We equip and run unattended drinks bars in stations, holiday parks and cruise terminals. Each new bar needs a six-axis robot arm that mixes drinks in front of guests, complete with whatever grips the shaker.

1. We need 400 arms a year, at a middle price.
2. It carries 3 kg at the tool flange, with the wrist centre 520 mm from the waist axis. The tool face follows ISO 9409-1-31.5-4-M5.
3. It picks up a filled shaker of up to 1 kg and 65 to 80 mm across, holds the lid on, shakes, pours and sets it down.
4. It shakes along the shaker's axis in strokes of 75 mm, each in 0.2 s.
5. It turns at least 150° to either side and returns to a place within 0.1 mm.
6. It bolts to our open frame with four M10 on a 150 mm square. The counter's top lies 237 mm above that face. The round opening in it, 380 mm across, must be covered neatly.
7. Bottles stand on both sides, so shoulder and upper arm are at most 210 mm wide. Two fitters carry it: 32 kg at most.
8. Syrup, juice and ice water splash it daily. Lubricants must be food-grade. No cable or hose may show between counter and elbow.
9. Our cabinet gives 200 V servo power for 1,150 W of motors, 24 V, and air at 6 bar. If power fails, the arm stays where it is, and it knows its position afterwards.
10. Bearings and seals must be catalogue items. Our crews must be able to adjust the drives and reach wiring with the arm bolted down.
11. The maker is a light-alloy foundry with its own machine shop. Its deburring drum takes only short pieces, and any mould must open without slides.

---

**What the work asks of the arm**

1. *Load cases.* The hand may weigh 2 kg, which leaves 1 kg for the shaker within the flange's 3 kg. The worst static case is the arm outstretched. The worst moving case is the shake. I size for 85 mm strokes, to have some margin: a smooth stroke peaks at about 5.8 × 0.085 / 0.2² = 12.3 m/s², or 1.3 g.

2. *Six axes.* A four-axis SCARA would be cheaper, but it cannot tip a shaker to pour. Axis 2 stands 20 mm ahead of the waist. Upper arm and forearm are 250 mm each, with the forearm 22 mm above the elbow axis. Reach is 20 + 250 + √(250² + 22²) = 521 mm. Of all pairs with this sum, equal links let the folded wrist come closest to the shoulder.

**Drives inside 210 mm**

3. *Strain-wave reducers.* A planetary gearbox with 3 arcmin of play would move the wrist 0.45 mm at 520 mm, against the 0.1 mm allowed.

4. *Motors across the arm, with belts.* A motor in line with reducer 2 would start 56 mm from the middle and be 118 mm long. That reaches 174 mm, where half the width allowed is 105. So motors 2, 3 and 5 lie across their links, and belts under the left covers drive the reducers. Motor 1 stands beside the waist, because on the axis it would block the way of the cables. Only motor 6 is coaxial.

5. *Torque.* What each joint gives is the lesser of motor × ratio × 0.7 and what its reducer bears. The needs are estimates, still to be tested.

| Axis | Motor, total ratio | Holding 1 kg outstretched | Shake, peak | Rated / peak given |
|---|---|---|---|---|
| 1 | 400 W, 80 | – | – | 70 / 178 N m |
| 2 | 400 W, 100 | 50 | 74 | 64 / 107 |
| 3 | 150 W, 100 | 21 | 31 | 33 / 70 |
| 4 | 100 W, 83 | see below | – | 9 / 26 |
| 5 | 50 W, 100 | 5.7 | 8 | 7.7 / 19 |
| 6 | 50 W, 50 | under 1 | – | 5.5 / 17 |

Axis 4 has a sealed hollow reducer that takes about 0.27 N m to turn unloaded, and its rated figure is less that drag. Rolling the load with the wrist bent asks (0.27 + 5.65 / 35) / 1.67 = 0.26 N m of a motor that gives 0.32. Hence its 24:40 belt stage.

6. *Forks at shoulder, elbow and wrist.* The reducer in the left cheek locates each link. A ball bearing in the right one floats against a wave washer, so the two cannot fight over the link's place endwise. The bearing sits on a hollow stub, through which the cables enter the next link.

**Nineteen leads through the turning joints**

7. Power, encoder, earth and user leads and four air tubes rise through the 24.5 mm sleeve in the waist. They pass under the right covers, and the ten that reach the forearm go through the 16 mm sleeve of axis 4. Rubber bushes and lined clamps grip them on both sides of each of the first four joints, so twist stays between the grips and away from the plugs. In the elbow a free bow of about 330 mm takes the ±200° of roll. That is 200 / 0.33 = 606°/m, more than sheathed torsion cable bears. The waist asks no less: its ±170° fall on about 250 mm between the grips, which is 170 / 0.25 = 680°/m. The cores therefore run loose in greased braid, and I treat the harness as a wearing part.

**Syrup, stops and loss of power**

8. A ring under the shoulder roofs the waist's well and runs on a V-ring. The well is drained. Covers sit on foam tape, and lip seals and O-rings close the grease rooms. The usual grease of motors, ball bearings and grippers is not food-grade, so these are ordered with NSF H1 grease, as the reducers are, and the braid is greased with it too. An acrylic collar, 410 mm outside and 252 inside, overlaps the counter's opening by 15 mm all round and lifts up the arm for service.

9. That ring's nose also meets a polyurethane buffer on a 12 mm pin, 110 mm from the axis and 0.6° past ±170°. The drive's peak gives 178 / 0.11 = 1.62 kN. With a lever of 13.7 mm that is 131 MPa in the pin. In a runaway the soft pin bends and is renewed.

10. Each motor has a spring brake and an absolute encoder. A lithium cell in the base keeps the count.

**Shaker and lid**

11. One gripper for both would have to release the lid in order to pour. So there are two pneumatic ones. Two padded V fingers take the shaker, and two round cups 70 mm along its axis close on the lid. The V's flanks lie at 25°, so 90 N a jaw gives 50 N on each of four flanks. At a friction of 0.3 they hold 60 N, and the shake asks 1 kg × (9.8 + 12.3) = 22 N. The cups open to 101 mm and so pass the shaker.

**Making 400 a year**

- Base, shoulder, upper arm, elbow and forearm are sand cast in A356 with walls of about 5.5 mm, then milled. Patterns pay at this volume, and cores give the hollow links. The shapes need 1.2° of draft and 1.5 mm of stock on machined faces.
- The wrist housing is milled from a 6061 block, since it has fits on three sides.
- Elbow, forearm and wrist are deburred in the drum. Base and upper arm are too long for it, so the mill breaks their edges. The shoulder, 234 mm tall, goes one way or the other once the drum's length is known.
- Seven covers are moulded in PC-ABS, 2.5 mm thick. Their screws sit in notches open to the outside, so the moulds need no slides.
- Input shafts are 42CrMo4, ground between centres, with a hardened land for the seal. The tool flange is turned from C45.
- Motor plates and flat parts are laser cut. Cable sleeves are turned from acetal.
- Bought: motors, reducers, HTD belts and pulleys, bearings 6001, 618/8, 6808 and 6805, seals, sockets, fittings and both grippers.

**Assembly and service**

1. Build motors with plates and pulleys, and input caps with shafts, on the bench.
2. Join reducer 1, its sleeve and the ring to the shoulder. Set it on the base, then add motor 1 and its belt.
3. Lower the upper arm between the cheeks. Fit reducer 2 from the left, and only then bearing and stub, so that the fork is not strained. Motor 2 and its belt follow. Do the same at the elbow.
4. Draw the harness in as the links go on, close the shoulder and slip the collar over the elbow. Add forearm, wrist and motor 6 with its leads laid in their channel.
5. Before a cover closes, tension the belt under it by sliding the motor plate, and set the axis's zero with a 4 mm pin or gauge. The covers' screws go in dry at 0.3 N m, because thread locker cracks PC-ABS.
6. Fit the grippers, mount the arm and lower the collar.

For service, the covers, the elbow cap and the base's lid give access with the arm bolted down.

**Check against the brief**

- 400 a year: processes chosen for it. Price: not costed; a costing must be set against the buyer's figure before release.
- 3 kg at 520 mm: reach met, 521 mm; load covered by the estimated torques, to be tested.
- Shaker of 65 to 80 mm: met, the V takes 60 to 90. Grip with wet rubber, and the cups' hold on the lid: to be tested. Setting down: the pick-up in reverse. Pouring: the flange tips the shaker, but how the lid comes off first, and where it lies meanwhile, has to be worked out.
- Strokes of 75 mm in 0.2 s: to be tested; sized for 85 mm.
- 150° each way: met, 170°. Return within 0.1 mm: to be tested.
- Frame holes: met, four of 11 mm on a 150 mm square. Counter height: met, the collar's underside lies at 237 mm. Tool face: met, four M5 on 31.5 mm, pilot 40 h8, bore 20 H7. Opening: missed; its rim is covered, but inside the collar a gap of about 70 mm stays open in front of the shoulder. A hand could be caught there as the shoulder turns, so a disc in two halves, carried round by the shoulder just under the collar, must close it before release; how it sheds syrup and comes off for the covers has to be worked out. The model still lacks this disc.
- Width: met, 188 mm over the covers. Mass: estimated at 27 kg, to be weighed.
- Splashing: to be tested; the blackened steel of the tool flange and of reducer 6 above it would rust, so the flange needs nickel plating or stainless steel, and the reducer must be ordered with a plated case. Food-grade lubricants: NSF H1 is specified for reducers, motors, ball bearings, grippers and braid, and its supply in all of these is to be confirmed. Hidden leads: met. Tool leads show only from the forearm on.
- 1,150 W: met, 2 × 400 + 150 + 100 + 2 × 50. 200 V motors, 24 V brakes, 6 bar grippers: met. Holding position on the brakes: to be tested. The shaker stays gripped only with latching valves and a check valve in the cabinet, which the buyer must confirm. Remembering it: met, by encoders and cell; 2.4 Ah at under 1 mA last over 2,400 h without power.
- Catalogue bearings: met in type and size; whether 6001, 6808 and 6805 are also catalogue items with NSF H1 grease is to be confirmed. Seals: supply of the 16 × 28 lip seal in a width of 5 mm is to be confirmed, since 7 mm is the usual one. Access: met, but the rear screws of the base's lid lie under the counter and need a short key.
- Drum: open until the maker gives its length; if the forearm, about 202 mm long, does not fit, the mill breaks its edges too. Moulds: met, the covers' bosses and notches lie along the pull.
- Guests: the arm has no guard or contact sensing, so a screen or scanner wired to the cabinet's stop circuit must be agreed with the buyer.

**Weak spots I accept**

- The 40 mm motors are short types built to order, so crews must stock them.
- The harness will wear first. Its 200 V cores and its earths wear together, so before release a twist test of its lengths at the first four joints must set after how many turns of each the controller calls for a new one, well before any core is bare; crews must stock it.
- The collar ends the forward lean at about 115°. With the grippers on, wrist bend keeps to ±110° and the flange to one turn in all.
- In the last 8° of elbow travel the controller must bar roll and bend.
- The upper arm's and elbow's two hub seats face away from each other and need two set-ups, so the fixture must repeat well.
- The shoulder's rim may hold a small void; the first castings are X-rayed there, and if one shows, the mould gets a feeder or chill at that place.

design.py (build123d, millimetres) builds the pieces and their assembly, and ends with product, the parts list, where each made piece names the folder of its shop programs. Part 1 of 5:

FILE: design.py
"""Six-axis bartending arm, 3 kg at 520 mm, with its two grippers and the counter collar."""

import math
from collections import namedtuple
from functools import cache

from build123d import *


# ---------------------------------------------------------------- axes

FOOT_Z = 198  # underside of the shoulder above the floor
J2 = (20, 180)  # axis 2 in the shoulder: ahead of axis 1, above the foot
UPPER_ARM = 250
J3 = (0, UPPER_ARM)
ELBOW_OFFSET = 22  # axis 4 above axis 3
J4 = (0, ELBOW_OFFSET)
FOREARM = 250
FLANGE = 78  # wrist centre to tool face
LEAN, DROOP, TWIST = 5, 1.5, 4

# ---------------------------------------------------------------- rules of the trades

DRAFT = 1.2
STOCK = 1.5  # on cast faces that are machined
FILLET = 3  # in cast corners
WALL = 5.5  # of the castings
COVER_WALL = 2.5
LEAD_IN = 0.5
FIT = 0.04  # a pilot is so much smaller than its seat
PRESS = 0.01  # a stub's journal is so much larger than its bearing's bore: k5
SLIDE = 0.02  # a seat is so much larger than a support bearing, which floats in it: G6
GROUND_PRESS, SNUG = 0.005, 0.01  # the same for the small bearings of an input shaft: k5, H6
BORE_UNDER = 0.004  # a ball bearing's bore is made 0 to 0.008 under its size
PIN_PRESS = 0.03  # the hole of the stop's pin is reamed so much under size
DOWEL_PLAY, DOWEL_TRAVEL = 0.02, 0.5  # a clocking slot is so much wider than its dowel, and leaves it so much room at either end
PITCH = {3: 0.5, 4: 0.7, 5: 0.8, 6: 1, 8: 1.25}
CLEARANCE = {3: 3.4, 4: 4.5, 5: 5.5, 6: 6.6, 10: 11}
COUNTERSINK = {3: 7.1, 4: 9.4}  # 90 degrees; an ISO 10642 head lies 0.2 under the face
CENTRING = {4: (6, 3), 5: (7, 3), 6: (9, 4)}  # the sleeve that centres a gripper's piece, by the screw it lies round: across, long

# Mastering: at its zero, each axis has two reamed holes, one in either link. One pin passes through both (axes 1, 2, 3, 5), or a gauge with two pins bridges them (4, 6)
ZERO_PIN, ZERO_DEPTH = 4, 5
ZERO_1, ZERO_2, ZERO_3, ZERO_5 = (89.5, 180), (44, 210), (41.5, 290), (32, 180)  # radius from the axis, angle
ZERO_4 = (53, 99)  # ahead of axis 3, on the left side
ZERO_PLUG = (4.3, 5.5, 6, 2)  # rubber plugs close the three zero holes that lead under a cover: stem across and long, head across and high

# ---------------------------------------------------------------- bought drive units

Motor = namedtuple("Motor", "square flange stator brake length pilot pilot_high circle screw shaft shaft_long key flying", defaults=[False])
MOTOR_400 = Motor(60, 7, 66, 96, 118, 50, 3, 70, 5, 14, 30, 5)
# The motors of 40 square are short types for robots, with brake and encoder in one housing, which their maker builds to order
MOTOR_150 = Motor(40, 5, 62, 84, 100, 30, 2.5, 46, 4, 8, 25, 3)
MOTOR_100 = Motor(40, 5, 44, 62, 82, 30, 2.5, 46, 4, 8, 25, 3)
MOTOR_50 = Motor(40, 5, 30, 48, 68, 30, 2.5, 46, 4, 8, 25, 3)
WRIST_MOTOR = MOTOR_50._replace(flying=True)  # it has no sockets: its leads are potted in, and leave along axis 5
LEAD_OUTLET = (10, 8, 4)  # their potted outlet: long, wide, how far below the motor's side
SOCKET_PITCH = 8  # between a motor's power and encoder sockets

Cup = namedtuple("Cup", "flange thick circle screw body long output out_circle out_count out_screw wave")
CUP_20 = Cup(93, 8, 82, 5, 72, 26, 56, 32, 8, 6, 49)
CUP_17 = Cup(79, 8, 71, 4, 63, 21, 48, 27, 6, 5, 42)
CUP_14 = Cup(66, 4, 58, 3, 50, 16.5, 36, 23, 6, 4, 33)
CUP_SCREWS = 6
OUTPUT_PROUD = 2  # a cup unit's output pilot enters its link so far
WAVE_Z, FLAT_WAVE_Z = (-12.5, -3), (-8, 0)  # the wave generator, from the unit's seat
FLAT_SHAFT = (6, 14)  # the flat unit's own input shaft: across, and how far from the seat

Hat = namedtuple("Hat", "flange thick circle screw body long pilot in_circle shaft bore reach wave")
HAT_25 = Hat(115, 22, 102, 5, 90, 45, 60, 77, 38, 29, 28, 61)
HAT_17 = Hat(80, 14, 74, 3, 60, 34, 45, 54, 25, 19, 24, 42)
HAT_SCREWS = 8

ROLL_FLANGE, ROLL_THICK, ROLL_CIRCLE, ROLL_BODY, ROLL_LONG = 73, 8, 65, 56, 23.5  # the black unit of axis 6
ROLL_BORE, ROLL_OUT_CIRCLE, ROLL_OUT_PILOT, ROLL_FLOOR = 40, 48, 20, 4
SMALL_DOWEL = (3, 8)  # two in the output of axis 5, two in the adapter of axis 6

Pulley = namedtuple("Pulley", "pitch teeth belt bore key hub screw")
Stage = namedtuple("Stage", "driven driver length at")  # a belt stage; at: the driven pulley from the reducer's seat
STAGE_1 = Stage(Pulley(5, 36, 9, HAT_25.shaft, 4, 6, 4), Pulley(5, 36, 9, 14, 5, 0, 4), 520, 15)
STAGE_2 = Stage(Pulley(5, 24, 9, 12, 4, 0, 4), Pulley(5, 24, 9, 14, 5, 0, 4), 370, 16)
STAGE_3 = Stage(Pulley(3, 34, 9, 12, 4, 0, 4), Pulley(3, 34, 9, 8, 3, 0, 3), 384, 15)
STAGE_4 = Stage(Pulley(3, 40, 6, HAT_17.shaft, 3, 5, 3), Pulley(3, 24, 6, 8, 3, 0, 3), 195, 14)
STAGE_5 = Stage(Pulley(3, 24, 6, FLAT_SHAFT[0], 2, 0, 3), Pulley(3, 24, 6, 8, 3, 0, 3), 276, 5.5)
HTD = {5: (0.57, 2.1, 1.7), 3: (0.38, 1.2, 1.2)}  # by pitch: cord above the tips, groove depth, belt's back
PULLEY_RIM = 1.25  # flange and play on each side of the belt
SET_SCREW_LONG = {3: 4, 4: 6}

INPUT_BEARING = (12, 28, 8)  # 6001, in the input cap: it takes the belt and locates the shaft
PILOT_BEARING = (8, 16, 4)  # 618/8, beyond the wave generator: it floats in the reducer's output
FORK_BEARING = (40, 52, 7)  # 6808
WRIST_BEARING = (25, 37, 7)  # 6805
SHAFT_SEAL = (16, 28, 5)  # the lip seal of an input shaft
Clip = namedtuple("Clip", "groove wide thick rim")  # a circlip: its groove across and wide, and its free edge across
SHAFT_CLIP, BORE_CLIP = Clip(11.5, 1.1, 1, 16.4), Clip(29.4, 1.3, 1.2, 23.6)  # DIN 471 12 x 1, DIN 472 28 x 1.2
Washer = namedtuple("Washer", "waves thick free newtons")  # the wave washer behind a support bearing, which floats; newtons: as fitted
FORK_WASHER, WRIST_WASHER = Washer(5, 0.5, 1.9, 140), Washer(4, 0.4, 1.8, 85)
WASHER_ROOM, WASHER_WIDE = 1, 2.5
O_RING_CORD, PILOT_CORD, SQUEEZED = 1.5, 1, 0.8

# ---------------------------------------------------------------- outlines: bands round circles (x, z, r), a negative r makes a hollow

SEAM, COVER_DEPTH = 72, 22
CROWN = [(0, 0, 3), (0.3, 0.06, 15), (0.58, 0.26, 35), (0.82, 0.58, 50), (1, 1, 60)]  # a cover's edge: rise, roll, slope
COVER_FLOOR, COVER_PILOT, COVER_SUNK, COVER_BOSS, COVER_NOTCH = 2.5, 6, 1.2, 5.5, 3.2  # at its screws
COVER_PLAY = 0.4  # of its pilots in their recesses, for the scatter of the moulding's shrinkage
GASKET, FOAM = 0.7, (2.2, 1)  # the gap under a cover's rim, which its pilots keep, and the foam tape in it: wide, thick
PEG, GROMMET = 4, (7, 3.6, 6)  # where a cover has no screw, a peg holds it in a rubber bush: outside, bore, long

BASE_RING, BASE_WELL, BASE_REAR = 79.5, 72, -242
BASE = [(0, 0, 83), (-78, 83, -22), (BASE_REAR + 9, 47, 14), (BASE_REAR + 9, -47, 14), (-78, -83, -22)]  # plan
BASE_ROOM = [(0, 0, 77), (-78, 83, -28), (BASE_REAR + 14, 47, 8), (BASE_REAR + 14, -47, 8), (-78, -83, -28)]
BASE_FOOT, BASE_FOOT_HIGH, BASE_BOLTS = 180, 14, 150
BASE_TOP, BASE_ROOF, DECK, DECK_UNDER, SHELF, BASE_LEDGE, BOTTOM_SEAT = 187, 160, 156, 148, 124, 11, 5
GUTTER, DRAIN = 153.5, 5  # the well's floor lies below the reducer's seat, and is drained
STRIKER_RADIUS, STRIKER_THICK, STRIKER_NOSE = 94, 9.53, (12, 115)  # the ring under the shoulder, which roofs the well; its nose: wide, reach
STRIKER_CIRCLE, STRIKER_DOWEL = 128, (6, 16)
V_RING = (155, 6.5, 8)  # on the base's neck, its lip under that ring: seat, section, fitted height
V_RING_Z = FOOT_Z - STRIKER_THICK - V_RING[2]
# The stop of axis 1 meets the nose 0.6 degrees past each end of the range. The buffer takes the drive's peak torque; in a runaway the soft pin bends, and is renewed
STOP_RADIUS, STOP_BOSS, STOP_BOSS_TOP, STOP_PIN, STOP_BUFFER = 110, 32, 179.5, (12, 45), (24, 20)

SHOULDER_FRONT = (123, 68)
SHOULDER = [(26, 11, 7), (*SHOULDER_FRONT, -90), (*J2, 54), (-78, 150, -42), (-50, 90, 22), (-65, 11, 7)]
SHOULDER_FACE = [(8, 26, 7), (105, 70, -90), (15, 176, 37), (-55, 146, -30), (-39, 102, 10), (-42, 26, 7)]
SHOULDER_GAP = [(-110, 110, 12), (5, 84, -40), (95, 92, 12), (120, 260, 20), (-110, 260, 20)]
SHOULDER_ROOM = [(19, 24, 7), (*SHOULDER_FRONT, -97), (21, 101, 10), (2, 104, 14), (-51, 90, 14.5), (-58.5, 24, 7)]
SHOULDER_CHEEK, SHOULDER_SEAT, SHOULDER_FLOOR, SHOULDER_FOOT, SHOULDER_PILOT = 46, 56, 17, 70, 3
MOTOR_2_X = -33

ARM_FRONT, ARM_BACK = (197, 110), (64.5, 148, 150)
ARM = [(0, 0, 52), (50, 85, -45), (*ARM_FRONT, -190), (*J3, 50), ARM_BACK, (-133, 28, -80)]
ARM_GAP = [(-125, 134, 18), (-34, 97.5, -56), (60, 157, 18), (100, 330, 20), (-125, 330, 20)]  # the web falls away behind, so that the forearm clears it at both ends of its range
ARM_COVER = [(-14, 95, 20), (*ARM_FRONT, -190), (*J3, 50), ARM_BACK, (-53, 82, 16)]
ARM_FACE = [(-19, 101, 12), (187, 114, -192), (2, 250, 34), (83, 150, 145), (-43, 88, 9)]
ARM_HUB, ARM_CHEEK, ARM_SEAT = 44, 53, 63
ARM_WAIST = [(0, ARM_HUB), (68, ARM_HUB, 6), (75, 57, 25), (76, 76), (0, 76)]  # radius from axis 2, y; it ends short of the land of the covers' gaskets
WAIST_BLEND = 3  # of the edges where the arm narrows
ARM_WAIST_INSIDE = [(0, 35), (66, 35, 14), (80, 53, 20), (86, 76), (0, 76)]
MOTOR_3_X = -41

ELBOW_REAR, ELBOW_NOSE, ELBOW_HUB, ELBOW_BARREL = -48, 88, 51, 46
ELBOW = [  # x, half width, bottom, top, fullness, widest line
    (ELBOW_REAR - STOCK, 46, -64, 64.5, 3.4, 4), (-20, 47, -66, 66, 3.5, 6), (10, 47, -64, 66, 3.4, 9), (36, 46, -57.5, 66, 3.1, 13),
    (54, 45, -47, 66, 2.7, 17), (68, 44.5, -31, 66, 2.25, 20.5), (79, 44.1, -23.3, 66, 2.05, 22), (ELBOW_NOSE + STOCK, 44, -22, 66, 2, 22)]
CAP = [(ELBOW_REAR - GASKET, 46, -64, 64.5, 3.4, 4), (-58, 44.5, -58, 58.5, 3.3, 3), (-68, 41.5, -48, 48, 3.1, 2), (-76, 36.5, -35, 34, 2.9, 1), (-81, 28, -22, 21, 2.6, 0), (-83.5, 13, -9, 8, 2.3, 0)]
CAP_SLOPES = (18, 30, 45, 60, 75, 87)
BULKHEAD, MOTOR_4_FACE = (49, 57), 21
BELT_PORT, BELT_PORT_SEAT = (42, -5), 64.5  # on top, over the belt of axis 4

FORE_SEAM, FORE_CHEEK, FORE_WEB, FORE_ROOT = 44, 38, -74, 44  # the forearm's origin is the wrist centre
FORE_REAR = ELBOW_NOSE + 1 - FOREARM
FORE = [(0, 0, 41), (-124, 22, 16), (-124, -22, 16), (-85, -437, -400)]
FORE_MIDDLE = [(0, 0, 42.5), (-137, 26.3, 16), (-137, -26.3, 16), (-85, -441, -400)]
FORE_CROWN = [(0, 0), (18, 0.27), (33, 0.62), (FORE_SEAM + STOCK, 1.06)]  # y, share of the way from the middle to the seam
FORE_FACE = [(0, 0, 33), (-113, 18, 12), (-113, -18, 12), (-85, -430.5, -400)]
BELT_FACE = [FORE_FACE[0], (-100, 8, 12), *FORE_FACE[2:]]  # of the deeper left cover: its upper rear corner is drawn in, to pass the upper arm's cheek
FORE_COVER_DEPTH, BELT_COVER_DEPTH = 13, 17.5
PANEL = [(-4, -22, 9), (-100, -67, 100), (-116, 18, 14), (-116, -17, 14)]  # the raised cable way of the right cover
PANEL_FACE = [(-20, -17, 5), (-98, -80, 100), (-109, 11.5, 8), (-109, -14, 8)]
PANEL_FROM, PANEL_DEPTH = 52, 9
PANEL_BLEND = 1.5  # on the hollow side of the wall, where the panel meets the cover; the other side has one wall more
POCKET_LONG, POCKET_FLARE = 7, 2  # the pocket of its screw runs down into the cable way, and widens
MOTOR_5_SEAT, FORE_TOP = 33, 39
OUTLET_PLATE_SIZE, OUTLET_WINDOW = (-126, -76, -29, 43.5), (-118, -84, -24, 23)  # the plate lifts off with its leads, and the plugs of motor 5 lie under it
AIR_OUTLETS, USER_OUTLET, OUTLET_LONG = [(-111, 17), (-96, 17), (-103.5, 1), (-112, -17)], (-92, -17), 9
OUTLET_SCREWS = [(x, y) for x in (-122, -80) for y in (-23, 24)]

WRIST_HALF, WRIST_RADIUS, WRIST_FRONT, WRIST_NOSE, ADAPTER_THICK = 36.6, 41, 29, 35, 10
WRIST_ROOM, WRIST_FLOOR, ENCODER_ROOM, ENCODER_FLOOR = 22.5, -17, 35, -34.5
LEAD_CHANNEL = (19, 26.5, -11)  # motor 6 slides in with its leads laid along this: wide, side, end
ROLL_SEAT = WRIST_NOSE + ADAPTER_THICK

# ---------------------------------------------------------------- small pieces

Stub = namedtuple("Stub", "flange thick circle screw pilot pilot_long journal_from bore bearing washer")
FORK_STUB = Stub(76, 4, 64, 4, 56, 10, 11, 32, FORK_BEARING, FORK_WASHER)
WRIST_STUB = Stub(54, 3, 45, 3, 38, 6, 7.5, 20, WRIST_BEARING, WRIST_WASHER)
CAP_TOP = {CUP_20: STAGE_2.at - 0.5, CUP_17: STAGE_3.at - 0.5}  # an input cap's outer face, from the reducer's seat
SEAL_Z = WAVE_Z[1] + 0.5  # its inner face, where the lip seal begins
BEARING_Z, PILOT_Z = 5, -19.2  # where the shaft's two bearings begin: one under the pulley, one in the reducer's output
SHAFT_END, KEY, KEY_DEPTH, KEY_Z = 26.5, (4, 8), 2.5, (-7.5, 21)
Sleeve = namedtuple("Sleeve", "outside bore long flange play")  # play: of the flange in its seat
SLEEVE_1, SLEEVE_4, SLEEVE_5 = Sleeve(27.5, 24.5, 79, 40, 0.1), Sleeve(18.2, 16, 62, 28, 0.1), Sleeve(19, 16.5, 27.5, WRIST_BEARING[1] - 4, -0.08)
SLEEVE_FLANGE, SLEEVE_SLOT, SLEEVE_EDGE = 2.5, 9, 0.3
SLEEVE_NOSE, NOSE_ROUND = 14.7, 3.5  # the flange of the wrist sleeve has a nose, by which the wrist clocks and turns it: from the axis, radius
PLATE, LID_SHEET, CLAMP_SHEET = 4.76, 1.9, 1.21  # stock gauges; all that is tapped is of the first
SLOT_TRAVEL = 4
PLATE_40 = [(15, -15, 7), (15, 15, 7), (2, 25.5, 6.5), (-2, 25.5, 6.5), (-15, 15, 7), (-15, -15, 7), (-2, -25.5, 6.5), (2, -25.5, 6.5)]
PLATE_40_SLOTS = [(0, 26.5), (0, -26.5)]
PLATE_1_SLOTS = [(x, y) for x in (-18, 18) for y in (-38, 38)]
PLATE_2_SLOTS = [(-18, 38), (18, 38), (20, -38)]
CLAMP_WIDE, CLAMP_HIGH, CLAMP_LONG, CLAMP_SCREWS, CLAMP_MIDDLE = 28, 30.5, 12, 44, 18
# Rubber bushes and liners grip the harness on both sides of each joint. Each bore is half a millimetre under the tightest packing of the 19, 16, 13 or 10 leads in it
# A knife slit in each lets it on to the finished harness, and its seat presses the slit shut; the slit is left off
LARGE_BUSH, SMALL_BUSH, FORE_BUSH, BUSH_THICK, BUSH_SQUEEZE = (31, 17.3), (23, 14.4), (23, 13), 6, 0.3  # in base, elbow and forearm: seat, bore
SHOULDER_LINER_BORE, ARM_LINER_BORE, LINER_SQUEEZE = LARGE_BUSH[1], 15.5, 1
BASE_HOLDER_Z, BASE_HOLDER_SCREWS = 112, [(0, -59), (0, 59)]
ELBOW_HOLDER_X, ELBOW_HOLDER_SCREWS, ELBOW_BUSH_AT = -36, [(-30, 43), (-35, 30)], (-13, 42)  # off axis 4, so that the harness makes a bow on its way there
SHOULDER_EARTH, ARM_EARTH, ELBOW_EARTH, FORE_EARTH = (-22, 127), (-62, 155), (-35, 14), (-62, 22)  # each link's own earth screw
PLUG_BLOCK, PLUG_BLOCK_AT, PLUG_PITCH = (26, 20, 8), (-55, -19), 13  # where the leads of motor 6 part, under the right cover
CLIP_BORE, CLIP_WIDE, CLIP_WALL, CLIP_TAB, CLIP_SCREW = 13, 10, 2, 1.5, 13  # the lined clips of the tool's leads
FORE_CLIP, MOUNT_CLIP = (-101, 38), (2, -7)
SHOULDER_CLAMP, ARM_CLAMP, ARM_CLAMP_SEAT = (10, 120), (-34, 180), 59
BOARD, BOARD_HOLES, BOARD_X, BOARD_THICK, STANDOFF = (84, 56), (76, 48), 0, 1.6, 8
BOARD_PLUGS = [(x, y) for y in (-15, 15) for x in (-20, 0, 20)]
BOARD_HEADER, BOARD_CELL_PLUG = (-32, 0), (33, 0)
Socket = namedtuple("Socket", "at flange holes body pins")  # on the connector plate (y, z); neither plug enters the other's socket
POWER_SOCKET = Socket((-10, 61), 50.8, 39.7, 41, True)  # MIL-DTL-5015, shell 28, insert 28-21
SIGNAL_SOCKET = Socket((-15, 104.5), 31, 24.6, 25.4, False)  # MIL-DTL-26482, shell 16, insert 16-26
SOCKETS, SOCKET_FLANGE = (POWER_SOCKET, SIGNAL_SOCKET), 2.5
AIR_INLETS = [(28, 44 + 16 * k) for k in range(4)]
CELL_Z, CELL_SCREWS, EARTH_SCREWS = 126.5, 32.5, [(8, 110), (19, 110)]  # one for the earth that comes in, one for the links' leads
COLLAR, COLLAR_THICK, COLLAR_TOP = (410, 252), 8, 245

# ---------------------------------------------------------------- tool flange (ISO 9409-1-31.5-4-M5) and grippers

TOOL_FLANGE, TOOL_PILOT, TOOL_PILOT_HIGH, TOOL_BORE, TOOL_BORE_DEEP, TOOL_CIRCLE, TOOL_DOWEL = 58, 40, 3, 20, 6, 31.5, 5
TOOL_DOWEL_LONG = 12  # half in the flange, half in the mount
TOOL_PILOT_UNDER = 0.02  # the middle of the standard's h8
TOOL_RIM_CHAMFER = 1  # the rim passes the forearm's cast web at either end of the bend
TOOL_THICK = FLANGE - ROLL_SEAT - ROLL_LONG
GRIPPER = (34, 80, -14, -95)  # thick, wide, top, bottom; from the tool face
RAIL = (136, -109)  # long, bottom
MOUNT_PLATE, MOUNT_FRONT, MOUNT_BOTTOM, MOUNT_WIDE = 8, 19, -79, 82
GRIPPER_BOLTS, BOLT_WASHER = [(-28, -65), (28, -65)], 1.6
FLANK_HOLE, FLANK_HOLE_AT = (4, 4), (5, -65)  # a spare dowel hole in its right flank: across, deep
GRIPPER_PORTS, UNION_ANGLE = (-48, -76), 120  # the unions are on the far side
SWITCH_X, SWITCH_TOP, GUIDE_PIN, GUIDE_PIN_Z = 8, -73, (3, 20), -21  # a switch lies in a groove of either flank; the pin keeps the leads off the mount's edge
JAW, JAW_TRAVEL = (21, 34, -144), (-5, 25)  # inner face, outer face, bottom; open, the fingertips pass a shaker of 90
FINGER_WIDE, FINGER_THICK, FINGER_TOP, FINGER_SCREWS = 18, 8, -112, (-119, -137)
GRIP_Z, PAD = -177, 1.5
VEE_APEX, VEE_ANGLE, VEE_FLANK, VEE_ROOT, BOW_THICK = 37, 25, 28, 20, 5.5  # a finger's padded V takes shakers of 60 to 90 on both its flanks
SECOND_X, SECOND = 70, (30, 112, -75, -100)  # the flat gripper: thick, wide, top, bottom
SECOND_BORE, SECOND_BORES = 10, [(SECOND_X + way * 8.5, -86) for way in (-1, 1)]  # its two cylinders lie side by side above the jaws' guide
SECOND_SCREWS, SECOND_THREAD = [(SECOND_X, -9), (SECOND_X, 9)], 10  # M4, in the web between them
SECOND_PORTS, SECOND_PORT_DEEP = [(60, -19.5), (79, -42)], 4.5
BRACKET_TOP, BRACKET_LEG, BRACKET_WIDE, BRACKET_ARM = -57, 12, 72, 28
SECOND_JAW, SECOND_TRAVEL, CUP_FINGER_SCREWS = (4, 14, -122), (-3, 37), (-107, -116)  # the cups open to 101: they pass the shaker that the fingers take, and close on its lid
CUP_Z, SMALL_CUP, LARGE_CUP, CUP_RIM, CUP_DEEP, CUP_PAD = GRIP_Z, 48, 72, 4, 2.5, 3


# ---------------------------------------------------------------- outlines and lofts


def wrap(circles):
    """The arcs (start, middle, end) of a band laid anticlockwise round circles (x, y, r); it passes outside a negative r, which makes a hollow."""
    def normal(a, b):
        return math.atan2(b[1] - a[1], b[0] - a[0]) - math.acos((a[2] - b[2]) / math.dist(a[:2], b[:2]))

    arcs = []
    for before, c, after in zip([circles[-1], *circles], circles, [*circles[1:], circles[0]]):
        start, way = normal(before, c), math.copysign(1, c[2])
        sweep = way * ((way * (normal(c, after) - start)) % math.tau)
        arcs.append([(c[0] + c[2] * math.cos(start + k * sweep), c[1] + c[2] * math.sin(start + k * sweep)) for k in (0, 0.5, 1)])
    return arcs


def band(circles, plane=Plane.XY):
    """The face inside that band."""
    if len(circles) == 1:
        return Face(Wire.make_circle(circles[0][2], plane.shift_origin(plane.from_local_coords(circles[0][:2]))))
    arcs = [[plane.from_local_coords(p) for p in arc] for arc in wrap(circles)]
    return Face(Wire([edge for a, b in zip(arcs, [*arcs[1:], arcs[0]]) for edge in (Edge.make_three_point_arc(*a), Edge.make_line(a[2], b[0]))]))


def inset(circles, by):
    return [(x, y, r - by) for x, y, r in circles]


def between(first, second, t):
    return [tuple(u + t * (v - u) for u, v in zip(a, b)) for a, b in zip(first, second)]


def rounded_box(x0, x1, y0, y1, r):
    return [(x1 - r, y0 + r, r), (x1 - r, y1 - r, r), (x0 + r, y1 - r, r), (x0 + r, y0 + r, r)]


def polar(radius, angle, centre=(0, 0)):
    return centre[0] + radius * math.cos(math.radians(angle)), centre[1] + radius * math.sin(math.radians(angle))


def ring(diameter, count, start=0, centre=(0, 0)):
    return [polar(diameter / 2, start + k * 360 / count, centre) for k in range(count)]


def side(y):
    """The side view (x, z), at that y."""
    return Plane.XZ.offset(-y)


def level(z):
    """The plan view (x, y), at that z."""
    return Plane.XY.offset(z)


def across(x):
    """The end view (y, z), at that x."""
    return Plane.YZ.offset(x)


def prism(circles, view, start, end, draft=0):
    """The outline carried from start to end along the view's axis; it narrows toward the end by the draft."""
    face, way = band(circles, view(start)), view(end).origin - view(start).origin
    if draft < 0:
        return prism(inset(circles, abs(end - start) * math.tan(math.radians(draft))), view, end, start, -draft)
    if draft:
        return Solid.extrude_taper(face if face.normal_at().dot(way) > 0 else -face, way, draft)
    return Solid.extrude(face, way)


def drafted(circles, rim, half):
    """A casting's body from -half to half: fullest at the parting, and of the given outline at y = rim."""
    left = prism(inset(circles, -rim * math.tan(math.radians(DRAFT))), side, 0, half, DRAFT)
    return left.fuse(left.mirror(Plane.XZ)).clean()


def cushion(circles, half, radius):
    """The outline from y = -half to half, with both its edges rounded."""
    body = prism(circles, side, -half, half)
    return body.fillet(radius, body.edges().filter_by(Plane.XZ))


def turned(points, axis=Axis.Z):
    """A body of revolution from its half section (radius, height); a third number rounds that corner."""
    place = {"Z": lambda r, h: (r, 0, h), "Y": lambda r, h: (r, h, 0), "X": lambda r, h: (h, r, 0)}["XYZ"[list(axis.direction).index(1)]]
    section = Face(Wire.make_polygon([Vector(place(*p[:2])) + axis.position for p in points]))
    for p in (p for p in points if len(p) > 2):
        section = section.fillet_2d(p[2], [section.vertices().sort_by_distance(Vector(place(*p[:2])) + axis.position)[0]])
    return Solid.revolve(section, 360, axis)


def hollowed(body, gaps, radius, within=math.inf):
    """The body less the gaps, with their edges rounded where they lie within that distance of the parting."""
    left, skin = body.cut(*gaps).solid(), body.shell()
    return left.fillet(radius, [e for e in left.edges() if abs((e @ 0.5).Y) < within and skin.distance_to(e @ 0.5) < 1e-3 and any(gap.distance_to(e @ 0.5) < 1e-3 for gap in gaps)])


def crown(rim, face, y, height, wall=0):
    """A cover's body: it rises from the rim at y and rolls over into its flat face. With a wall, the room inside it."""
    way, sections = math.copysign(1, height), []
    for rise, roll, slope in CROWN:
        outline = inset(between(rim, face, roll), wall * math.cos(math.radians(slope)))
        at = y + rise * height - way * wall * (1 if rise == 1 else 0.2 if rise == 0 else math.sin(math.radians(slope)))
        sections.append(band(outline, side(at)).outer_wire())
    return Solid.make_loft(sections)


def section(x, half, low, high, power, mid):
    """A full oval across the elbow at x. Its power is 2 for an ellipse and 4 for a rounded square; its top and bottom have draft."""
    edges, lean = [], math.tan(math.radians(DRAFT + 0.3))
    for way in (1, -1):
        points = []
        for k in range(13):
            c, s = way * math.cos(math.pi * k / 12), math.sin(math.pi * k / 12)
            r = (abs(c) ** power + s ** power) ** (-1 / power)
            y = half * r * s
            points.append(Vector(x, way * y, mid + r * c * ((high - mid if c > 0 else mid - low) - y * lean)))
        step = half * math.pi / 12
        edges.append(Edge.make_spline(points, [Vector(0, way * k, -way * lean) * step for k in (1, -1)], parameters=list(range(13)), scale=False))
    return Wire(edges)


def even(rows, count=21):
    """Rows at even steps, on curves that pass through the given ones and never overshoot them."""
    steps = [math.hypot(b[0] - a[0], max(abs(v - u) for u, v in zip(a[1:4], b[1:4]))) for a, b in zip(rows, rows[1:])]
    rates = [[(v - u) / h for u, v in zip(a, b)] for a, b, h in zip(rows, rows[1:], steps)]
    slopes = [rates[0], *([2 * p * q / (p + q) if p * q > 0 else 0 for p, q in zip(a, b)] for a, b in zip(rates, rates[1:])), rates[-1]]
    out = []
    for i in range(count):
        s, k = i * sum(steps) / (count - 1), 0
        while k < len(steps) - 1 and s > steps[k]:
            s, k = s - steps[k], k + 1
        t, h = s / steps[k], steps[k]
        out.append([(1 + 2 * t) * (1 - t) ** 2 * a + t * (1 - t) ** 2 * h * p + t * t * (3 - 2 * t) * b + t * t * (t - 1) * h * q for a, b, p, q in zip(rows[k], rows[k + 1], slopes[k], slopes[k + 1])])
    return out


def flowing(rows, wall=0):
    """A loft through such ovals."""
    return Solid.make_loft([section(x, half - wall, low + wall, high - wall, power, mid) for x, half, low, high, power, mid in even(rows)])


def hexagon(flats):
    return Face(Wire.make_polygon(ring(flats / math.cos(math.radians(30)), 6)))


def rod(d, start, end, spot=(0, 0), view=level):
    return prism([(*spot, d / 2)], view, start, end)


def block(x0, x1, y0, y1, z0, z1):
    return Solid.make_box(x1 - x0, y1 - y0, z1 - z0, Plane((x0, y0, z0)))


def frame(origin, z, x):
    return Plane(origin, x_dir=x, z_dir=z).location


# ---------------------------------------------------------------- machined features: "face" is the side that the tool comes from

Seat = namedtuple("Seat", "name face top floor outline fit", defaults=[False])  # a face, pocket or bore; a fit has a lead-in
Hole = namedtuple("Hole", "name face top spots d depth kind sink", defaults=["drill", 0])  # kind: drill, flat, tap or ream; sink: its countersink, across
VIEWS = {"X": across, "Y": side, "Z": level}


def facing(face, at, spot):
    """The place of a spot on a face, with its z pointing out of the piece."""
    view = VIEWS[face[1]](at)
    return frame(view.from_local_coords(spot), [int(face[0] + "1") * (axis == face[1]) for axis in "XYZ"], view.x_dir)


def drilled_depth(hole):
    return hole.depth + {"tap": 3 * PITCH.get(hole.d, 0), "ream": 1.5}.get(hole.kind, 0)


def drilled_size(hole):
    return round(hole.d - {"tap": PITCH.get(hole.d, 0), "ream": 0.2}.get(hole.kind, 0), 1)


def removed(feature):
    """The solids that a feature takes away."""
    if isinstance(feature, Seat):
        depth, (x, y, r) = abs(feature.top - feature.floor), feature.outline[0]
        if feature.fit:
            return [facing(feature.face, feature.top, (x, y)) * turned([(0, 0), (r + LEAD_IN, 0), (r, -LEAD_IN), (r, -depth), (0, -depth)])]
        return [prism(feature.outline, VIEWS[feature.face[1]], feature.top, feature.floor)]
    r, core, deep = feature.d / 2, drilled_size(feature) / 2, drilled_depth(feature)
    step = [(r, -feature.depth), (core, -feature.depth)] if deep > feature.depth else []
    mouth = [(feature.sink / 2, 0), (r, r - feature.sink / 2)] if feature.sink else [(r, 0)]
    bit = turned([(0, 0), *mouth, *step, (core, -deep), (0, -deep - (0 if feature.kind == "flat" else core * math.tan(math.radians(20))))])
    return [facing(feature.face, feature.top, spot) * bit for spot in feature.spots]


def machine(features):
    """Cuts the features, one after the other, out of the part being built."""
    for feature in features:
        add(removed(feature), mode=Mode.SUBTRACT)


def circle(d, centre=(0, 0)):
    return [(*centre, d / 2)]


# ---------------------------------------------------------------- where the belts put the motors


def tip_radius(pulley):
    return pulley.pitch * pulley.teeth / math.tau - HTD[pulley.pitch][0]


def centres(stage):
    """The distance between the pulleys at which the stock belt is taut."""
    a, b = (p.pitch * p.teeth for p in (stage.driven, stage.driver))
    free = stage.length - (a + b) / 2
    return (free + math.sqrt(free ** 2 - 2 * ((a - b) / math.pi) ** 2)) / 4


def below(joint, x, stage):
    return x, joint[1] - math.sqrt(centres(stage) ** 2 - (x - joint[0]) ** 2)


def bearing_of(start, end):
    return math.degrees(math.atan2(end[1] - start[1], end[0] - start[0]))


def about(centre, spots):
    return [(centre[0] + x, centre[1] + y) for x, y in spots]


def around(centre, half_x, half_y, r):
    return rounded_box(centre[0] - half_x, centre[0] + half_x, centre[1] - half_y, centre[1] + half_y, r)


MOTOR_1 = (-centres(STAGE_1), 0)
MOTOR_2 = below(J2, MOTOR_2_X, STAGE_2)
MOTOR_3 = below(J3, MOTOR_3_X, STAGE_3)
MOTOR_4 = below(J4, 0, STAGE_4)
MOTOR_5 = (-centres(STAGE_5), 0)

# ---------------------------------------------------------------- features that the joints share


def reducer_seat(unit, centre, motor, seat, cheek):
    """In the left cheek: the bore for a cup unit and its ring of threads, two of which lie on the line of the belt."""
    return [Seat("Reducer bore", "+Y", seat, cheek - 1, circle(unit.body, centre), True),
            Hole("Reducer threads", "+Y", seat, ring(unit.circle, CUP_SCREWS, bearing_of(centre, motor), centre), unit.screw, seat - cheek + 2, "tap")]


def stub_seat(stub, centre, seat, cheek):
    """In the right cheek: the bore and threads for a stub axle."""
    return [Seat("Stub bore", "-Y", -seat, 1 - cheek, circle(stub.pilot, centre), True),
            Hole("Stub threads", "-Y", -seat, ring(stub.circle, 4, 45, centre), stub.screw, seat - cheek + 2, "tap")]


def hub_seats(unit, stub, seat, hub, web, inside):
    """In the link that turns: on the left the reducer's output, which locates it; on the right the support bearing, which floats."""
    output, (_, outside, wide) = seat - unit.long, stub.bearing
    shoulder = seat - stub.journal_from - wide - WASHER_ROOM
    return [Seat("Room for the reducer", "+Y", hub, output + OUTPUT_PROUD, circle(unit.body + 2)),
            Seat("Output pilot", "+Y", output + OUTPUT_PROUD, output, circle(unit.output), True),
            Hole("Output screws", "+Y", output, ring(unit.out_circle, unit.out_count), CLEARANCE[unit.out_screw], output - web + 2),
            Seat("Bearing seat", "-Y", -hub, -shoulder, circle(outside + SLIDE), True),
            Seat("Cable way", "-Y", -shoulder, -inside, circle(outside - 4))]


Fixing = namedtuple("Fixing", "x y opens sunk", defaults=[COVER_SUNK])  # a cover's screw: the way its notch opens, and how deep its pilot enters the casting


def cover_threads(face, seam, screws, pegs=(), depth=8):
    """The screws' pilots and threads, and the seats of the pegs' bushes."""
    inward = -int(face[0] + "1")
    holes = [Hole("Cover pilots", face, seam, [s[:2] for s in screws if s.sunk], COVER_PILOT + COVER_PLAY, COVER_SUNK, "flat"),
             Hole("Cover threads", face, seam + inward * COVER_SUNK, [s[:2] for s in screws if s.sunk], 3, depth, "tap"),
             Hole("Cover threads", face, seam, [s[:2] for s in screws if not s.sunk], 3, depth + 1, "tap"),
             Hole("Cover bushes", face, seam, pegs, GROMMET[0], GROMMET[2] + 1)]
    return [hole for hole in holes if hole.spots]


def zero_hole(face, top, spot, depth=ZERO_DEPTH):
    return Hole("Zero hole", face, top, [spot], ZERO_PIN, depth, "ream")


def dowel_slot(face, top, floor, spot, d):
    """A dowel that only clocks its piece lies in a slot that points at the axis, so that its distance from the centring fit may scatter."""
    return Seat("Dowel slot", face, top, floor, [(*polar(way * DOWEL_TRAVEL, bearing_of((0, 0), spot), spot), (d + DOWEL_PLAY) / 2) for way in (-1, 1)])


def sleeve_depth(screw):
    return CENTRING[screw][1] / 2 + 0.1


def centring_holes(face, top, spots, screw):
    return Hole("Centring sleeves", face, top, spots, CENTRING[screw][0], sleeve_depth(screw), "ream")


def earth_seat(centre, seat):
    """On the floor of a right cheek: a bare face for the lug, whose lead comes from above."""
    return [Seat("Earth seat", "-Y", -seat - STOCK - FILLET, -seat, [(*centre, 5.5), (centre[0], centre[1] + 9, 5.5)]),
            Hole("Earth thread", "-Y", -seat, [centre], 4, 5.5, "tap")]


def clamp_seat(centre, top, seat, depth):
    return [Seat("Clamp seat", "-Y", -top, -seat, around(centre, CLAMP_SCREWS / 2 + 7, CLAMP_LONG / 2 + 2, 5)),
            Hole("Clamp threads", "-Y", -seat, clamp_screws(centre), 3, depth, "tap")]


def clamp_screws(centre):
    return about(centre, [(-CLAMP_SCREWS / 2, 0), (CLAMP_SCREWS / 2, 0)])


def cored(unit, stub, centre, cheek, seat):
    """The bores of both cheeks, as cast."""
    return [prism(circle(d - 4 * STOCK, centre), side, way * (cheek - 1), way * (seat + 3), -DRAFT) for d, way in ((unit.body, 1), (stub.pilot, -1))]


def tray(outline, screws, floor, way, beyond):
    """The room under a cover, sunk into the cheek, less the bosses of the cover's screws and pegs."""
    top = way * (SEAM + STOCK + beyond)
    room = prism(inset(outline, WALL), side, way * floor, top, -DRAFT)
    room = room.fillet(FILLET, room.edges().filter_by_position(Axis.Y, way * floor - 0.1, way * floor + 0.1))
    return room.cut(*[prism(circle(2 * COVER_BOSS + 1, s[:2]), side, way * (floor - 1), top + way, DRAFT) for s in screws])


# ---------------------------------------------------------------- base

BASE_HATCH = rounded_box(BASE_REAR + 12, MOTOR_1[0] + 37, -47, 47, 8)
LID = rounded_box(BASE_REAR + 2, MOTOR_1[0] + 39, -57, 57, 10)
LID_SCREWS = [(x, y) for x in (BASE_REAR + 20, MOTOR_1[0] + 24) for y in (-52.5, 52.5)]
BOTTOM_SCREWS = [(71, 0), *[(x, way * y) for x, y in ((0, 71), (-110, 49), (BASE_REAR + 22, 49)) for way in (-1, 1)]]
CONNECTOR_PLATE = rounded_box(-44, 44, 21, 150, 6)
CONNECTOR_SCREWS = [(y, z) for y in (-30, 30) for z in (29, 142)]
FOOT_HOLES = ring(BASE_BOLTS * math.sqrt(2), 4, 45)
CONNECTOR_WINDOW, REAR_FACE, REAR_MIDDLE = rounded_box(-38, 38, 35, 136, 7), rounded_box(BASE_REAR - 21, BASE_REAR, -72, 72, 10), 80
BASE_TOOLING = Hole("Fixture holes", "+Z", GUTTER, ring(116, 4, 45), 8, GUTTER - DECK_UNDER + 6, "tap")  # plugged afterwards
BASE_CUTS = [
    Seat("Foot", "-Z", -5.5, 0, rounded_box(BASE_REAR - 8, 94, -94, 94, 10)),
    Seat("Seat of the bottom plate", "-Z", 0, BOTTOM_SEAT, inset(BASE, 7)),
    Hole("Bottom plate threads", "-Z", BOTTOM_SEAT, BOTTOM_SCREWS, 4, BASE_LEDGE - BOTTOM_SEAT + 2, "tap"),
    Hole("Foot bolts", "-Z", 0, FOOT_HOLES, CLEARANCE[10], BASE_FOOT_HIGH + 3),
    Hole("Foot dowels", "-Z", 0, [(BASE_BOLTS / 2, -55), (BASE_BOLTS / 2, 55)], 6, 8, "ream"),
    Hole("Seats of the deck screws", "-Z", DECK_UNDER - STOCK, ring(HAT_25.in_circle, HAT_SCREWS, 22.5), 13, STOCK, "flat"),
    Hole("Holder threads", "-Z", BASE_HOLDER_Z, BASE_HOLDER_SCREWS, 4, 8.5, "tap"),
    Seat("Top", "+Z", BASE_TOP + STOCK, BASE_TOP, circle(2 * BASE_RING + 4)),
    Seat("Deck", "+Z", DECK + STOCK, DECK, circle(HAT_25.body + 8)),
    Seat("Reducer pilot", "+Z", DECK, DECK_UNDER - 2, circle(HAT_25.pilot), True),
    Hole("Deck screws", "+Z", DECK, ring(HAT_25.in_circle, HAT_SCREWS, 22.5), CLEARANCE[5], DECK - DECK_UNDER + 2),
    Hole("Stop pin", "+Z", STOP_BOSS_TOP, [(-STOP_RADIUS, 0)], STOP_PIN[0] - PIN_PRESS, STOP_PIN[1] - STOP_BUFFER[1], "ream"),
    zero_hole("+Z", STOP_BOSS_TOP, polar(*ZERO_1)),
    Hole("Drain of the well", "+X", BASE_RING + 2, [(0, GUTTER + DRAIN / 2 - 0.5)], DRAIN, BASE_RING - BASE_WELL + 4),
    Seat("Seat of the lid", "+Z", BASE_ROOF + STOCK, BASE_ROOF, rounded_box(BASE_REAR - 8, MOTOR_1[0] + 40, -68, 68, 10)),
    Hole("Lid threads", "+Z", BASE_ROOF, LID_SCREWS, 4, 7, "tap"),
    Seat("Motor shelf", "+Z", SHELF + STOCK, SHELF, around(MOTOR_1, 36, 45.5, 8)),
    Hole("Motor plate threads", "+Z", SHELF, about(MOTOR_1, PLATE_1_SLOTS), 5, 10, "tap"),
    Hole("Seats of the foot bolts", "+Z", BASE_FOOT_HIGH + STOCK, FOOT_HOLES, 20, STOCK, "flat"),
    Seat("Rear face, lower half", "-Z", 0, REAR_MIDDLE, REAR_FACE),
    Seat("Rear face, upper half", "+Z", BASE_ROOF, REAR_MIDDLE - 1, REAR_FACE),
    Hole("Connector plate threads", "-X", BASE_REAR, CONNECTOR_SCREWS, 4, 10, "tap"),
]


@cache
def base_skin():
    with BuildPart() as skin:
        add(prism(BASE, level, -STOCK, BASE_ROOF + STOCK, DRAFT))
        add(prism(around((0, 0), BASE_FOOT / 2, BASE_FOOT / 2, 13), level, -STOCK, BASE_FOOT_HIGH + STOCK, 2))
        add(prism(circle(2 * BASE_RING), level, BASE_ROOF, BASE_TOP + STOCK, DRAFT))
        add(prism([(-STOP_RADIUS, 0, STOP_BOSS / 2), (-BASE_RING, 0, STOP_BOSS / 2 + 3)], level, BASE_ROOF, STOP_BOSS_TOP, 2))
        well = prism(circle(2 * BASE_WELL + 1), level, BASE_TOP + STOCK, GUTTER, DRAFT)
        add(well.cut(prism(circle(HAT_25.body + 4), level, GUTTER - 1, DECK + STOCK, 5)), mode=Mode.SUBTRACT)
    return skin.part


@cache
def base_room(beyond=1):
    with BuildPart() as room:
        add(prism(BASE_ROOM, level, BASE_LEDGE, DECK_UNDER - STOCK, DRAFT))
        for y in (-62, 32):  # the shelf of motor 1
            add(block(MOTOR_1[0] - 28, MOTOR_1[0] + 28, y, y + 30, SHELF - 8, SHELF + STOCK), mode=Mode.SUBTRACT)
        for x, y in BASE_HOLDER_SCREWS:  # the lugs of the harness holder
            add(prism([(x, y, 6), (x, 1.4 * y, 8)], level, BASE_HOLDER_Z, BASE_HOLDER_Z + 7), mode=Mode.SUBTRACT)
        add(prism(inset(BASE_ROOM, 10)[:2] + [(BASE_REAR + 19, 40, 5), (BASE_REAR + 19, -40, 5)] + inset(BASE_ROOM, 10)[4:], level, BASE_LEDGE + 1, -STOCK - beyond, 2))
        add(prism(BASE_HATCH, level, DECK_UNDER - 2, BASE_ROOF + STOCK + beyond, 2))
        add(prism(CONNECTOR_WINDOW, across, BASE_REAR - 7, BASE_REAR + 12))
        add(prism(circle(HAT_25.pilot - 4), level, DECK_UNDER - 2, DECK + STOCK + beyond, 2))
    return room.part


def make_base():
    with BuildPart() as base:
        add(base_skin())
        add(base_room(), mode=Mode.SUBTRACT)
        machine([BASE_TOOLING, *BASE_CUTS])
        with BuildSketch(level(V_RING_Z)):
            Circle(BASE_RING + 1)
            Circle(V_RING[0] / 2, mode=Mode.SUBTRACT)
        extrude(amount=BASE_TOP - V_RING_Z, mode=Mode.SUBTRACT)
    return base.part


# ---------------------------------------------------------------- shoulder

SHOULDER_COVER_SCREWS = [Fixing(*polar(50.5, 45, J2), 45, 0), Fixing(*polar(96, 142, SHOULDER_FRONT), -38), Fixing(*polar(96, 176, SHOULDER_FRONT), -4), Fixing(18, 10, -90), Fixing(-57, 10, -90)]
SHOULDER_PEGS = [polar(48.5, 5, SHOULDER[3][:2])]
STRIKER_SCREWS, STRIKER_DOWELS = ring(STRIKER_CIRCLE, 4, 45), ring(STRIKER_CIRCLE, 2)
MOTOR_2_SCREWS = about(MOTOR_2, [(x, -y) for x, y in PLATE_2_SLOTS])
PLATE_2 = [(22, -40.5, 9), (25, 40, 6), (-25, 40, 6), (-24, -24, 7)]

SHOULDER_CUTS = [
    Seat("Left seam", "+Y", SEAM + STOCK, SEAM, inset(SHOULDER, -3)),
    Seat("Reducer seat", "+Y", SEAM, SHOULDER_SEAT, circle(CUP_20.flange + 1.5, J2)),
    *reducer_seat(CUP_20, J2, MOTOR_2, SHOULDER_SEAT, SHOULDER_CHEEK),
    Seat("Motor seat", "+Y", SHOULDER_SEAT + STOCK + FILLET, SHOULDER_SEAT, [(MOTOR_2[0] + x, MOTOR_2[1] - y, r + 1.5) for x, y, r in PLATE_2[::-1]]),
    Hole("Motor plate threads", "+Y", SHOULDER_SEAT, MOTOR_2_SCREWS, 5, 10, "tap"),
    *cover_threads("+Y", SEAM, SHOULDER_COVER_SCREWS, SHOULDER_PEGS),
    Seat("Right seam", "-Y", -SEAM - STOCK, -SEAM, inset(SHOULDER, -3)),
    Seat("Stub seat", "-Y", -SHOULDER_SEAT - STOCK, -SHOULDER_SEAT, circle(FORK_STUB.flange + 2, J2)),
    *stub_seat(FORK_STUB, J2, SHOULDER_SEAT, SHOULDER_CHEEK),
    *clamp_seat(SHOULDER_CLAMP, SHOULDER_SEAT + STOCK + FILLET, SHOULDER_SEAT, 6),
    *earth_seat(SHOULDER_EARTH, SHOULDER_SEAT),
    zero_hole("-Y", -SHOULDER_SEAT - STOCK, polar(*ZERO_2, J2), SHOULDER_SEAT + STOCK - SHOULDER_CHEEK + 1),
    *cover_threads("-Y", -SEAM, SHOULDER_COVER_SCREWS, SHOULDER_PEGS),
    Seat("Foot", "-Z", -STOCK - 2, 0, circle(2 * SHOULDER_FOOT + 4)),
    Seat("Reducer pilot", "-Z", 0, SHOULDER_PILOT, circle(HAT_25.flange), True),
    Seat("Seat of the sleeve", "-Z", SHOULDER_PILOT, SHOULDER_PILOT + SLEEVE_FLANGE, circle(SLEEVE_1.flange)),
    Seat("Cable way", "-Z", SHOULDER_PILOT + SLEEVE_FLANGE, SHOULDER_FLOOR + 2, circle(32)),
    Hole("Reducer threads", "-Z", SHOULDER_PILOT, ring(HAT_25.circle, HAT_SCREWS, 22.5), 5, 9, "tap"),
    Hole("Striker threads", "-Z", 0, STRIKER_SCREWS, 6, 12, "tap"),
    Hole("Striker dowels", "-Z", 0, STRIKER_DOWELS, STRIKER_DOWEL[0], STRIKER_DOWEL[1] / 2, "ream"),
]


def shoulder_foot():
    """The round foot, which rises as a cone to brace the front of the shoulder."""
    foot = turned([(0, -5), (SHOULDER_FOOT, -5), (SHOULDER_FOOT, 15, 8), (38, 72, 20), (0, 78)])
    return foot & drafted(rounded_box(-80, 80, -STOCK, 90, 2), SHOULDER_FOOT, SEAM)


@cache
def shoulder_skin():
    with BuildPart() as skin:
        add(hollowed(drafted(SHOULDER, SEAM, SEAM + STOCK), [cushion(SHOULDER_GAP, SHOULDER_CHEEK, 6)], 6))
        add(shoulder_foot())
    return skin.part


@cache
def shoulder_room(beyond=1):
    with BuildPart() as room:
        add(cushion(SHOULDER_ROOM, SHOULDER_CHEEK + 2, 4))
        add(turned([(0, SHOULDER_FLOOR + 0.5), (62, SHOULDER_FLOOR + 0.5, 4), (34, 67, 14), (0, 72)]) & block(10, 70, -42, 42, 0, 80))
        add(prism(around(MOTOR_2, 31.5, 32.5, 3), side, 40, SHOULDER_SEAT + 3))  # motor window
        add(prism(rounded_box(-64.5, 21, 24, 101, 10), side, -40, -SHOULDER_SEAT - 3))  # harness window
        add(cored(CUP_20, FORK_STUB, J2, SHOULDER_CHEEK, SHOULDER_SEAT))
        for way in (-1, 1):
            add(tray(SHOULDER, SHOULDER_COVER_SCREWS + SHOULDER_PEGS, SHOULDER_SEAT + STOCK, way, beyond))
    return room.part


def make_shoulder():
    with BuildPart() as shoulder:
        add(shoulder_skin())
        add(shoulder_room(), mode=Mode.SUBTRACT)
        machine(SHOULDER_CUTS)
    return shoulder.part


# ---------------------------------------------------------------- upper arm

ARM_COVER_SCREWS = [Fixing(*polar(46, 45, J3), 45, 0), Fixing(*polar(196, 151, ARM_FRONT), -29), Fixing(*polar(196, 168, ARM_FRONT), -12), Fixing(0, 96, 0)]
ARM_PEGS = [polar(143.5, 146, ARM_BACK[:2]), polar(143.5, 178, ARM_BACK[:2]), polar(9.5, 235, ARM_COVER[-1][:2])]
MOTOR_3_SCREWS = about(MOTOR_3, [(y, x) for x, y in PLATE_40_SLOTS])
ARM_WEB = SHOULDER_SEAT - CUP_20.long - 8
ARM_TOOLING = [Hole("Fixture holes", sign + "Y", way * top, spots, 8, depth, "tap") for sign, way in (("+", 1), ("-", -1))  # plugged afterwards
               for top, spots, depth in ((ARM_SEAT + STOCK, [(5, 195), (-42, 205)], 14), (ARM_HUB, [(0, -44.5)], 26))]
ARM_CUTS = [
    Seat("Left seam", "+Y", SEAM + STOCK, SEAM, inset(ARM_COVER, -18)),
    Seat("Reducer seat", "+Y", SEAM, ARM_SEAT, circle(CUP_17.flange + 2, J3)),
    *reducer_seat(CUP_17, J3, MOTOR_3, ARM_SEAT, ARM_CHEEK),
    Seat("Motor seat", "+Y", ARM_SEAT + STOCK + FILLET, ARM_SEAT, [(MOTOR_3[0] - y, MOTOR_3[1] + x + math.copysign(SLOT_TRAVEL / 2, x), r + 0.7) for x, y, r in PLATE_40]),
    Hole("Motor plate threads", "+Y", ARM_SEAT, MOTOR_3_SCREWS, 4, 12, "tap"),
    *cover_threads("+Y", SEAM, ARM_COVER_SCREWS, ARM_PEGS),
    Seat("Right seam", "-Y", -SEAM - STOCK, -SEAM, inset(ARM_COVER, -18)),
    Seat("Stub seat", "-Y", -ARM_SEAT - STOCK, -ARM_SEAT, circle(FORK_STUB.flange + 2, J3)),
    *stub_seat(FORK_STUB, J3, ARM_SEAT, ARM_CHEEK),
    *clamp_seat(ARM_CLAMP, ARM_SEAT + STOCK + FILLET, ARM_CLAMP_SEAT, ARM_CLAMP_SEAT - ARM_CHEEK + 2),
    *earth_seat(ARM_EARTH, ARM_SEAT),
    zero_hole("-Y", -ARM_SEAT - STOCK, polar(*ZERO_3, J3), ARM_SEAT + STOCK - ARM_CHEEK + 1),
    zero_hole("-Y", -ARM_HUB, polar(*ZERO_2)),
    *cover_threads("-Y", -SEAM, ARM_COVER_SCREWS, ARM_PEGS),
    *hub_seats(CUP_20, FORK_STUB, SHOULDER_SEAT, ARM_HUB, ARM_WEB, 33),
    Seat("Seat of the output screws", "-Y", ARM_WEB - STOCK, ARM_WEB, circle(45)),
]


@cache
def arm_skin():
    """A fork for the elbow, and a waist on either side that narrows the arm between the shoulder's cheeks."""
    fork, waist = hollowed(drafted(ARM, SEAM, SEAM + STOCK), [cushion(ARM_GAP, ARM_CHEEK, 14)], 5), turned(ARM_WAIST, Axis.Y)
    with BuildPart() as skin:
        add(hollowed(fork, [waist, waist.mirror(Plane.XZ)], WAIST_BLEND, SEAM + STOCK - 0.01))
        add(prism(circle(CUP_20.body - 2), side, ARM_HUB + 1, SHOULDER_SEAT - CUP_20.long + OUTPUT_PROUD + STOCK, 5), mode=Mode.SUBTRACT)  # room for the reducer
    return skin.part


@cache
def arm_room(beyond=1):
    waist = turned(ARM_WAIST_INSIDE, Axis.Y)
    with BuildPart() as room:
        add(cushion(inset(ARM, WALL - 1), ARM_CHEEK + 1, 5))
        add([cushion(inset(ARM_GAP, -WALL), ARM_CHEEK + WALL, 14 + WALL), waist, waist.mirror(Plane.XZ)], mode=Mode.SUBTRACT)
        add(prism(circle(104), side, ARM_WEB - STOCK, ARM_HUB, -20), mode=Mode.SUBTRACT)  # the web that takes the reducer's output
        add(prism(around(MOTOR_3, 21.5, 23, 3), side, 40, ARM_SEAT + 3))  # motor window
        add(prism(rounded_box(-60, -12, 84, 140, 12), side, -40, -ARM_SEAT - 3))  # harness window
        add(cored(CUP_17, FORK_STUB, J3, ARM_CHEEK, ARM_SEAT))
        for way in (-1, 1):
            add(tray(ARM_COVER, ARM_COVER_SCREWS + ARM_PEGS, ARM_SEAT + STOCK, way, beyond))
    return room.part


def make_upper_arm():
    with BuildPart() as arm:
        add(arm_skin())
        add(arm_room(), mode=Mode.SUBTRACT)
        machine([*ARM_TOOLING, *ARM_CUTS])
    return arm.part


# ---------------------------------------------------------------- elbow

CAP_SCREWS = [Fixing(22, 55.5, 70), Fixing(22, -54.5, -70)]
MOTOR_4_SCREWS = about(MOTOR_4, [(y, x) for x, y in PLATE_40_SLOTS])
MOTOR_4_PADS = MOTOR_4_FACE + PLATE
ELBOW_WEB = ARM_SEAT - CUP_17.long - 7
HOLDER_PAD = [(*spot, 5.2) for spot in (*ELBOW_HOLDER_SCREWS, ELBOW_EARTH)]
ELBOW_CUTS = [
    Seat("Left hub", "+Y", ELBOW_HUB + STOCK, ELBOW_HUB, circle(2 * ELBOW_BARREL + 3)),
    Seat("Right hub", "-Y", -ELBOW_HUB - STOCK, -ELBOW_HUB, circle(2 * ELBOW_BARREL + 3)),
    *hub_seats(CUP_17, FORK_STUB, ARM_SEAT, ELBOW_HUB, ELBOW_WEB, 36),
    Seat("Seat of the output screws", "-Y", ELBOW_WEB - STOCK, ELBOW_WEB, circle(38)),
    Seat("Nose", "+X", ELBOW_NOSE + STOCK, ELBOW_NOSE, circle(2 * FORE_ROOT + 8, J4)),
    Seat("Room for the reducer", "+X", ELBOW_NOSE, BULKHEAD[1], circle(HAT_17.flange + 2, J4)),
    Seat("Reducer pilot", "+X", BULKHEAD[1], BULKHEAD[0] - 2, circle(HAT_17.pilot, J4), True),
    Hole("Bulkhead screws", "+X", BULKHEAD[1], ring(HAT_17.in_circle, HAT_SCREWS, 22.5, J4), CLEARANCE[3], BULKHEAD[1] - BULKHEAD[0] + 2),
    Seat("Seam of the cap", "-X", ELBOW_REAR - STOCK, ELBOW_REAR, rounded_box(-49, 49, -68, 68, 20)),
    Seat("Seat of the bulkhead screws", "-X", BULKHEAD[0] - STOCK, BULKHEAD[0], circle(HAT_17.in_circle + 8, J4)),
    Hole("Motor pads", "-X", MOTOR_4_PADS - STOCK, MOTOR_4_SCREWS, 13, STOCK, "flat"),
    Hole("Motor plate threads", "-X", MOTOR_4_PADS, MOTOR_4_SCREWS, 4, 9, "tap"),
    *cover_threads("-X", ELBOW_REAR, CAP_SCREWS),
    Seat("Pad of the holder", "-X", ELBOW_HOLDER_X - STOCK, ELBOW_HOLDER_X, [*HOLDER_PAD, (-24, 10, 5.2), (-24, 42, 5.2)]),
    Hole("Holder and earth threads", "-X", ELBOW_HOLDER_X, [*ELBOW_HOLDER_SCREWS, ELBOW_EARTH], 4, 7, "tap"),
    zero_hole("-Y", -ELBOW_HUB, polar(*ZERO_3)),
    zero_hole("+Y", 45.5, (ZERO_4[0], ELBOW_OFFSET)),
    Hole("Seat of the port's plug", "+Z", BELT_PORT_SEAT + STOCK, [BELT_PORT], 12, STOCK, "flat"),
    Hole("Belt port", "+Z", BELT_PORT_SEAT, [BELT_PORT], 6, 7, "tap"),
]


@cache
def elbow_skin():
    with BuildPart() as skin:
        add(flowing(ELBOW))
        add(drafted(circle(2 * ELBOW_BARREL), ELBOW_HUB, ELBOW_HUB + STOCK))
        add(prism(circle(CUP_17.body - 2), side, ELBOW_HUB + STOCK + 1, ARM_SEAT - CUP_17.long + OUTPUT_PROUD + STOCK, 5), mode=Mode.SUBTRACT)
    return skin.part
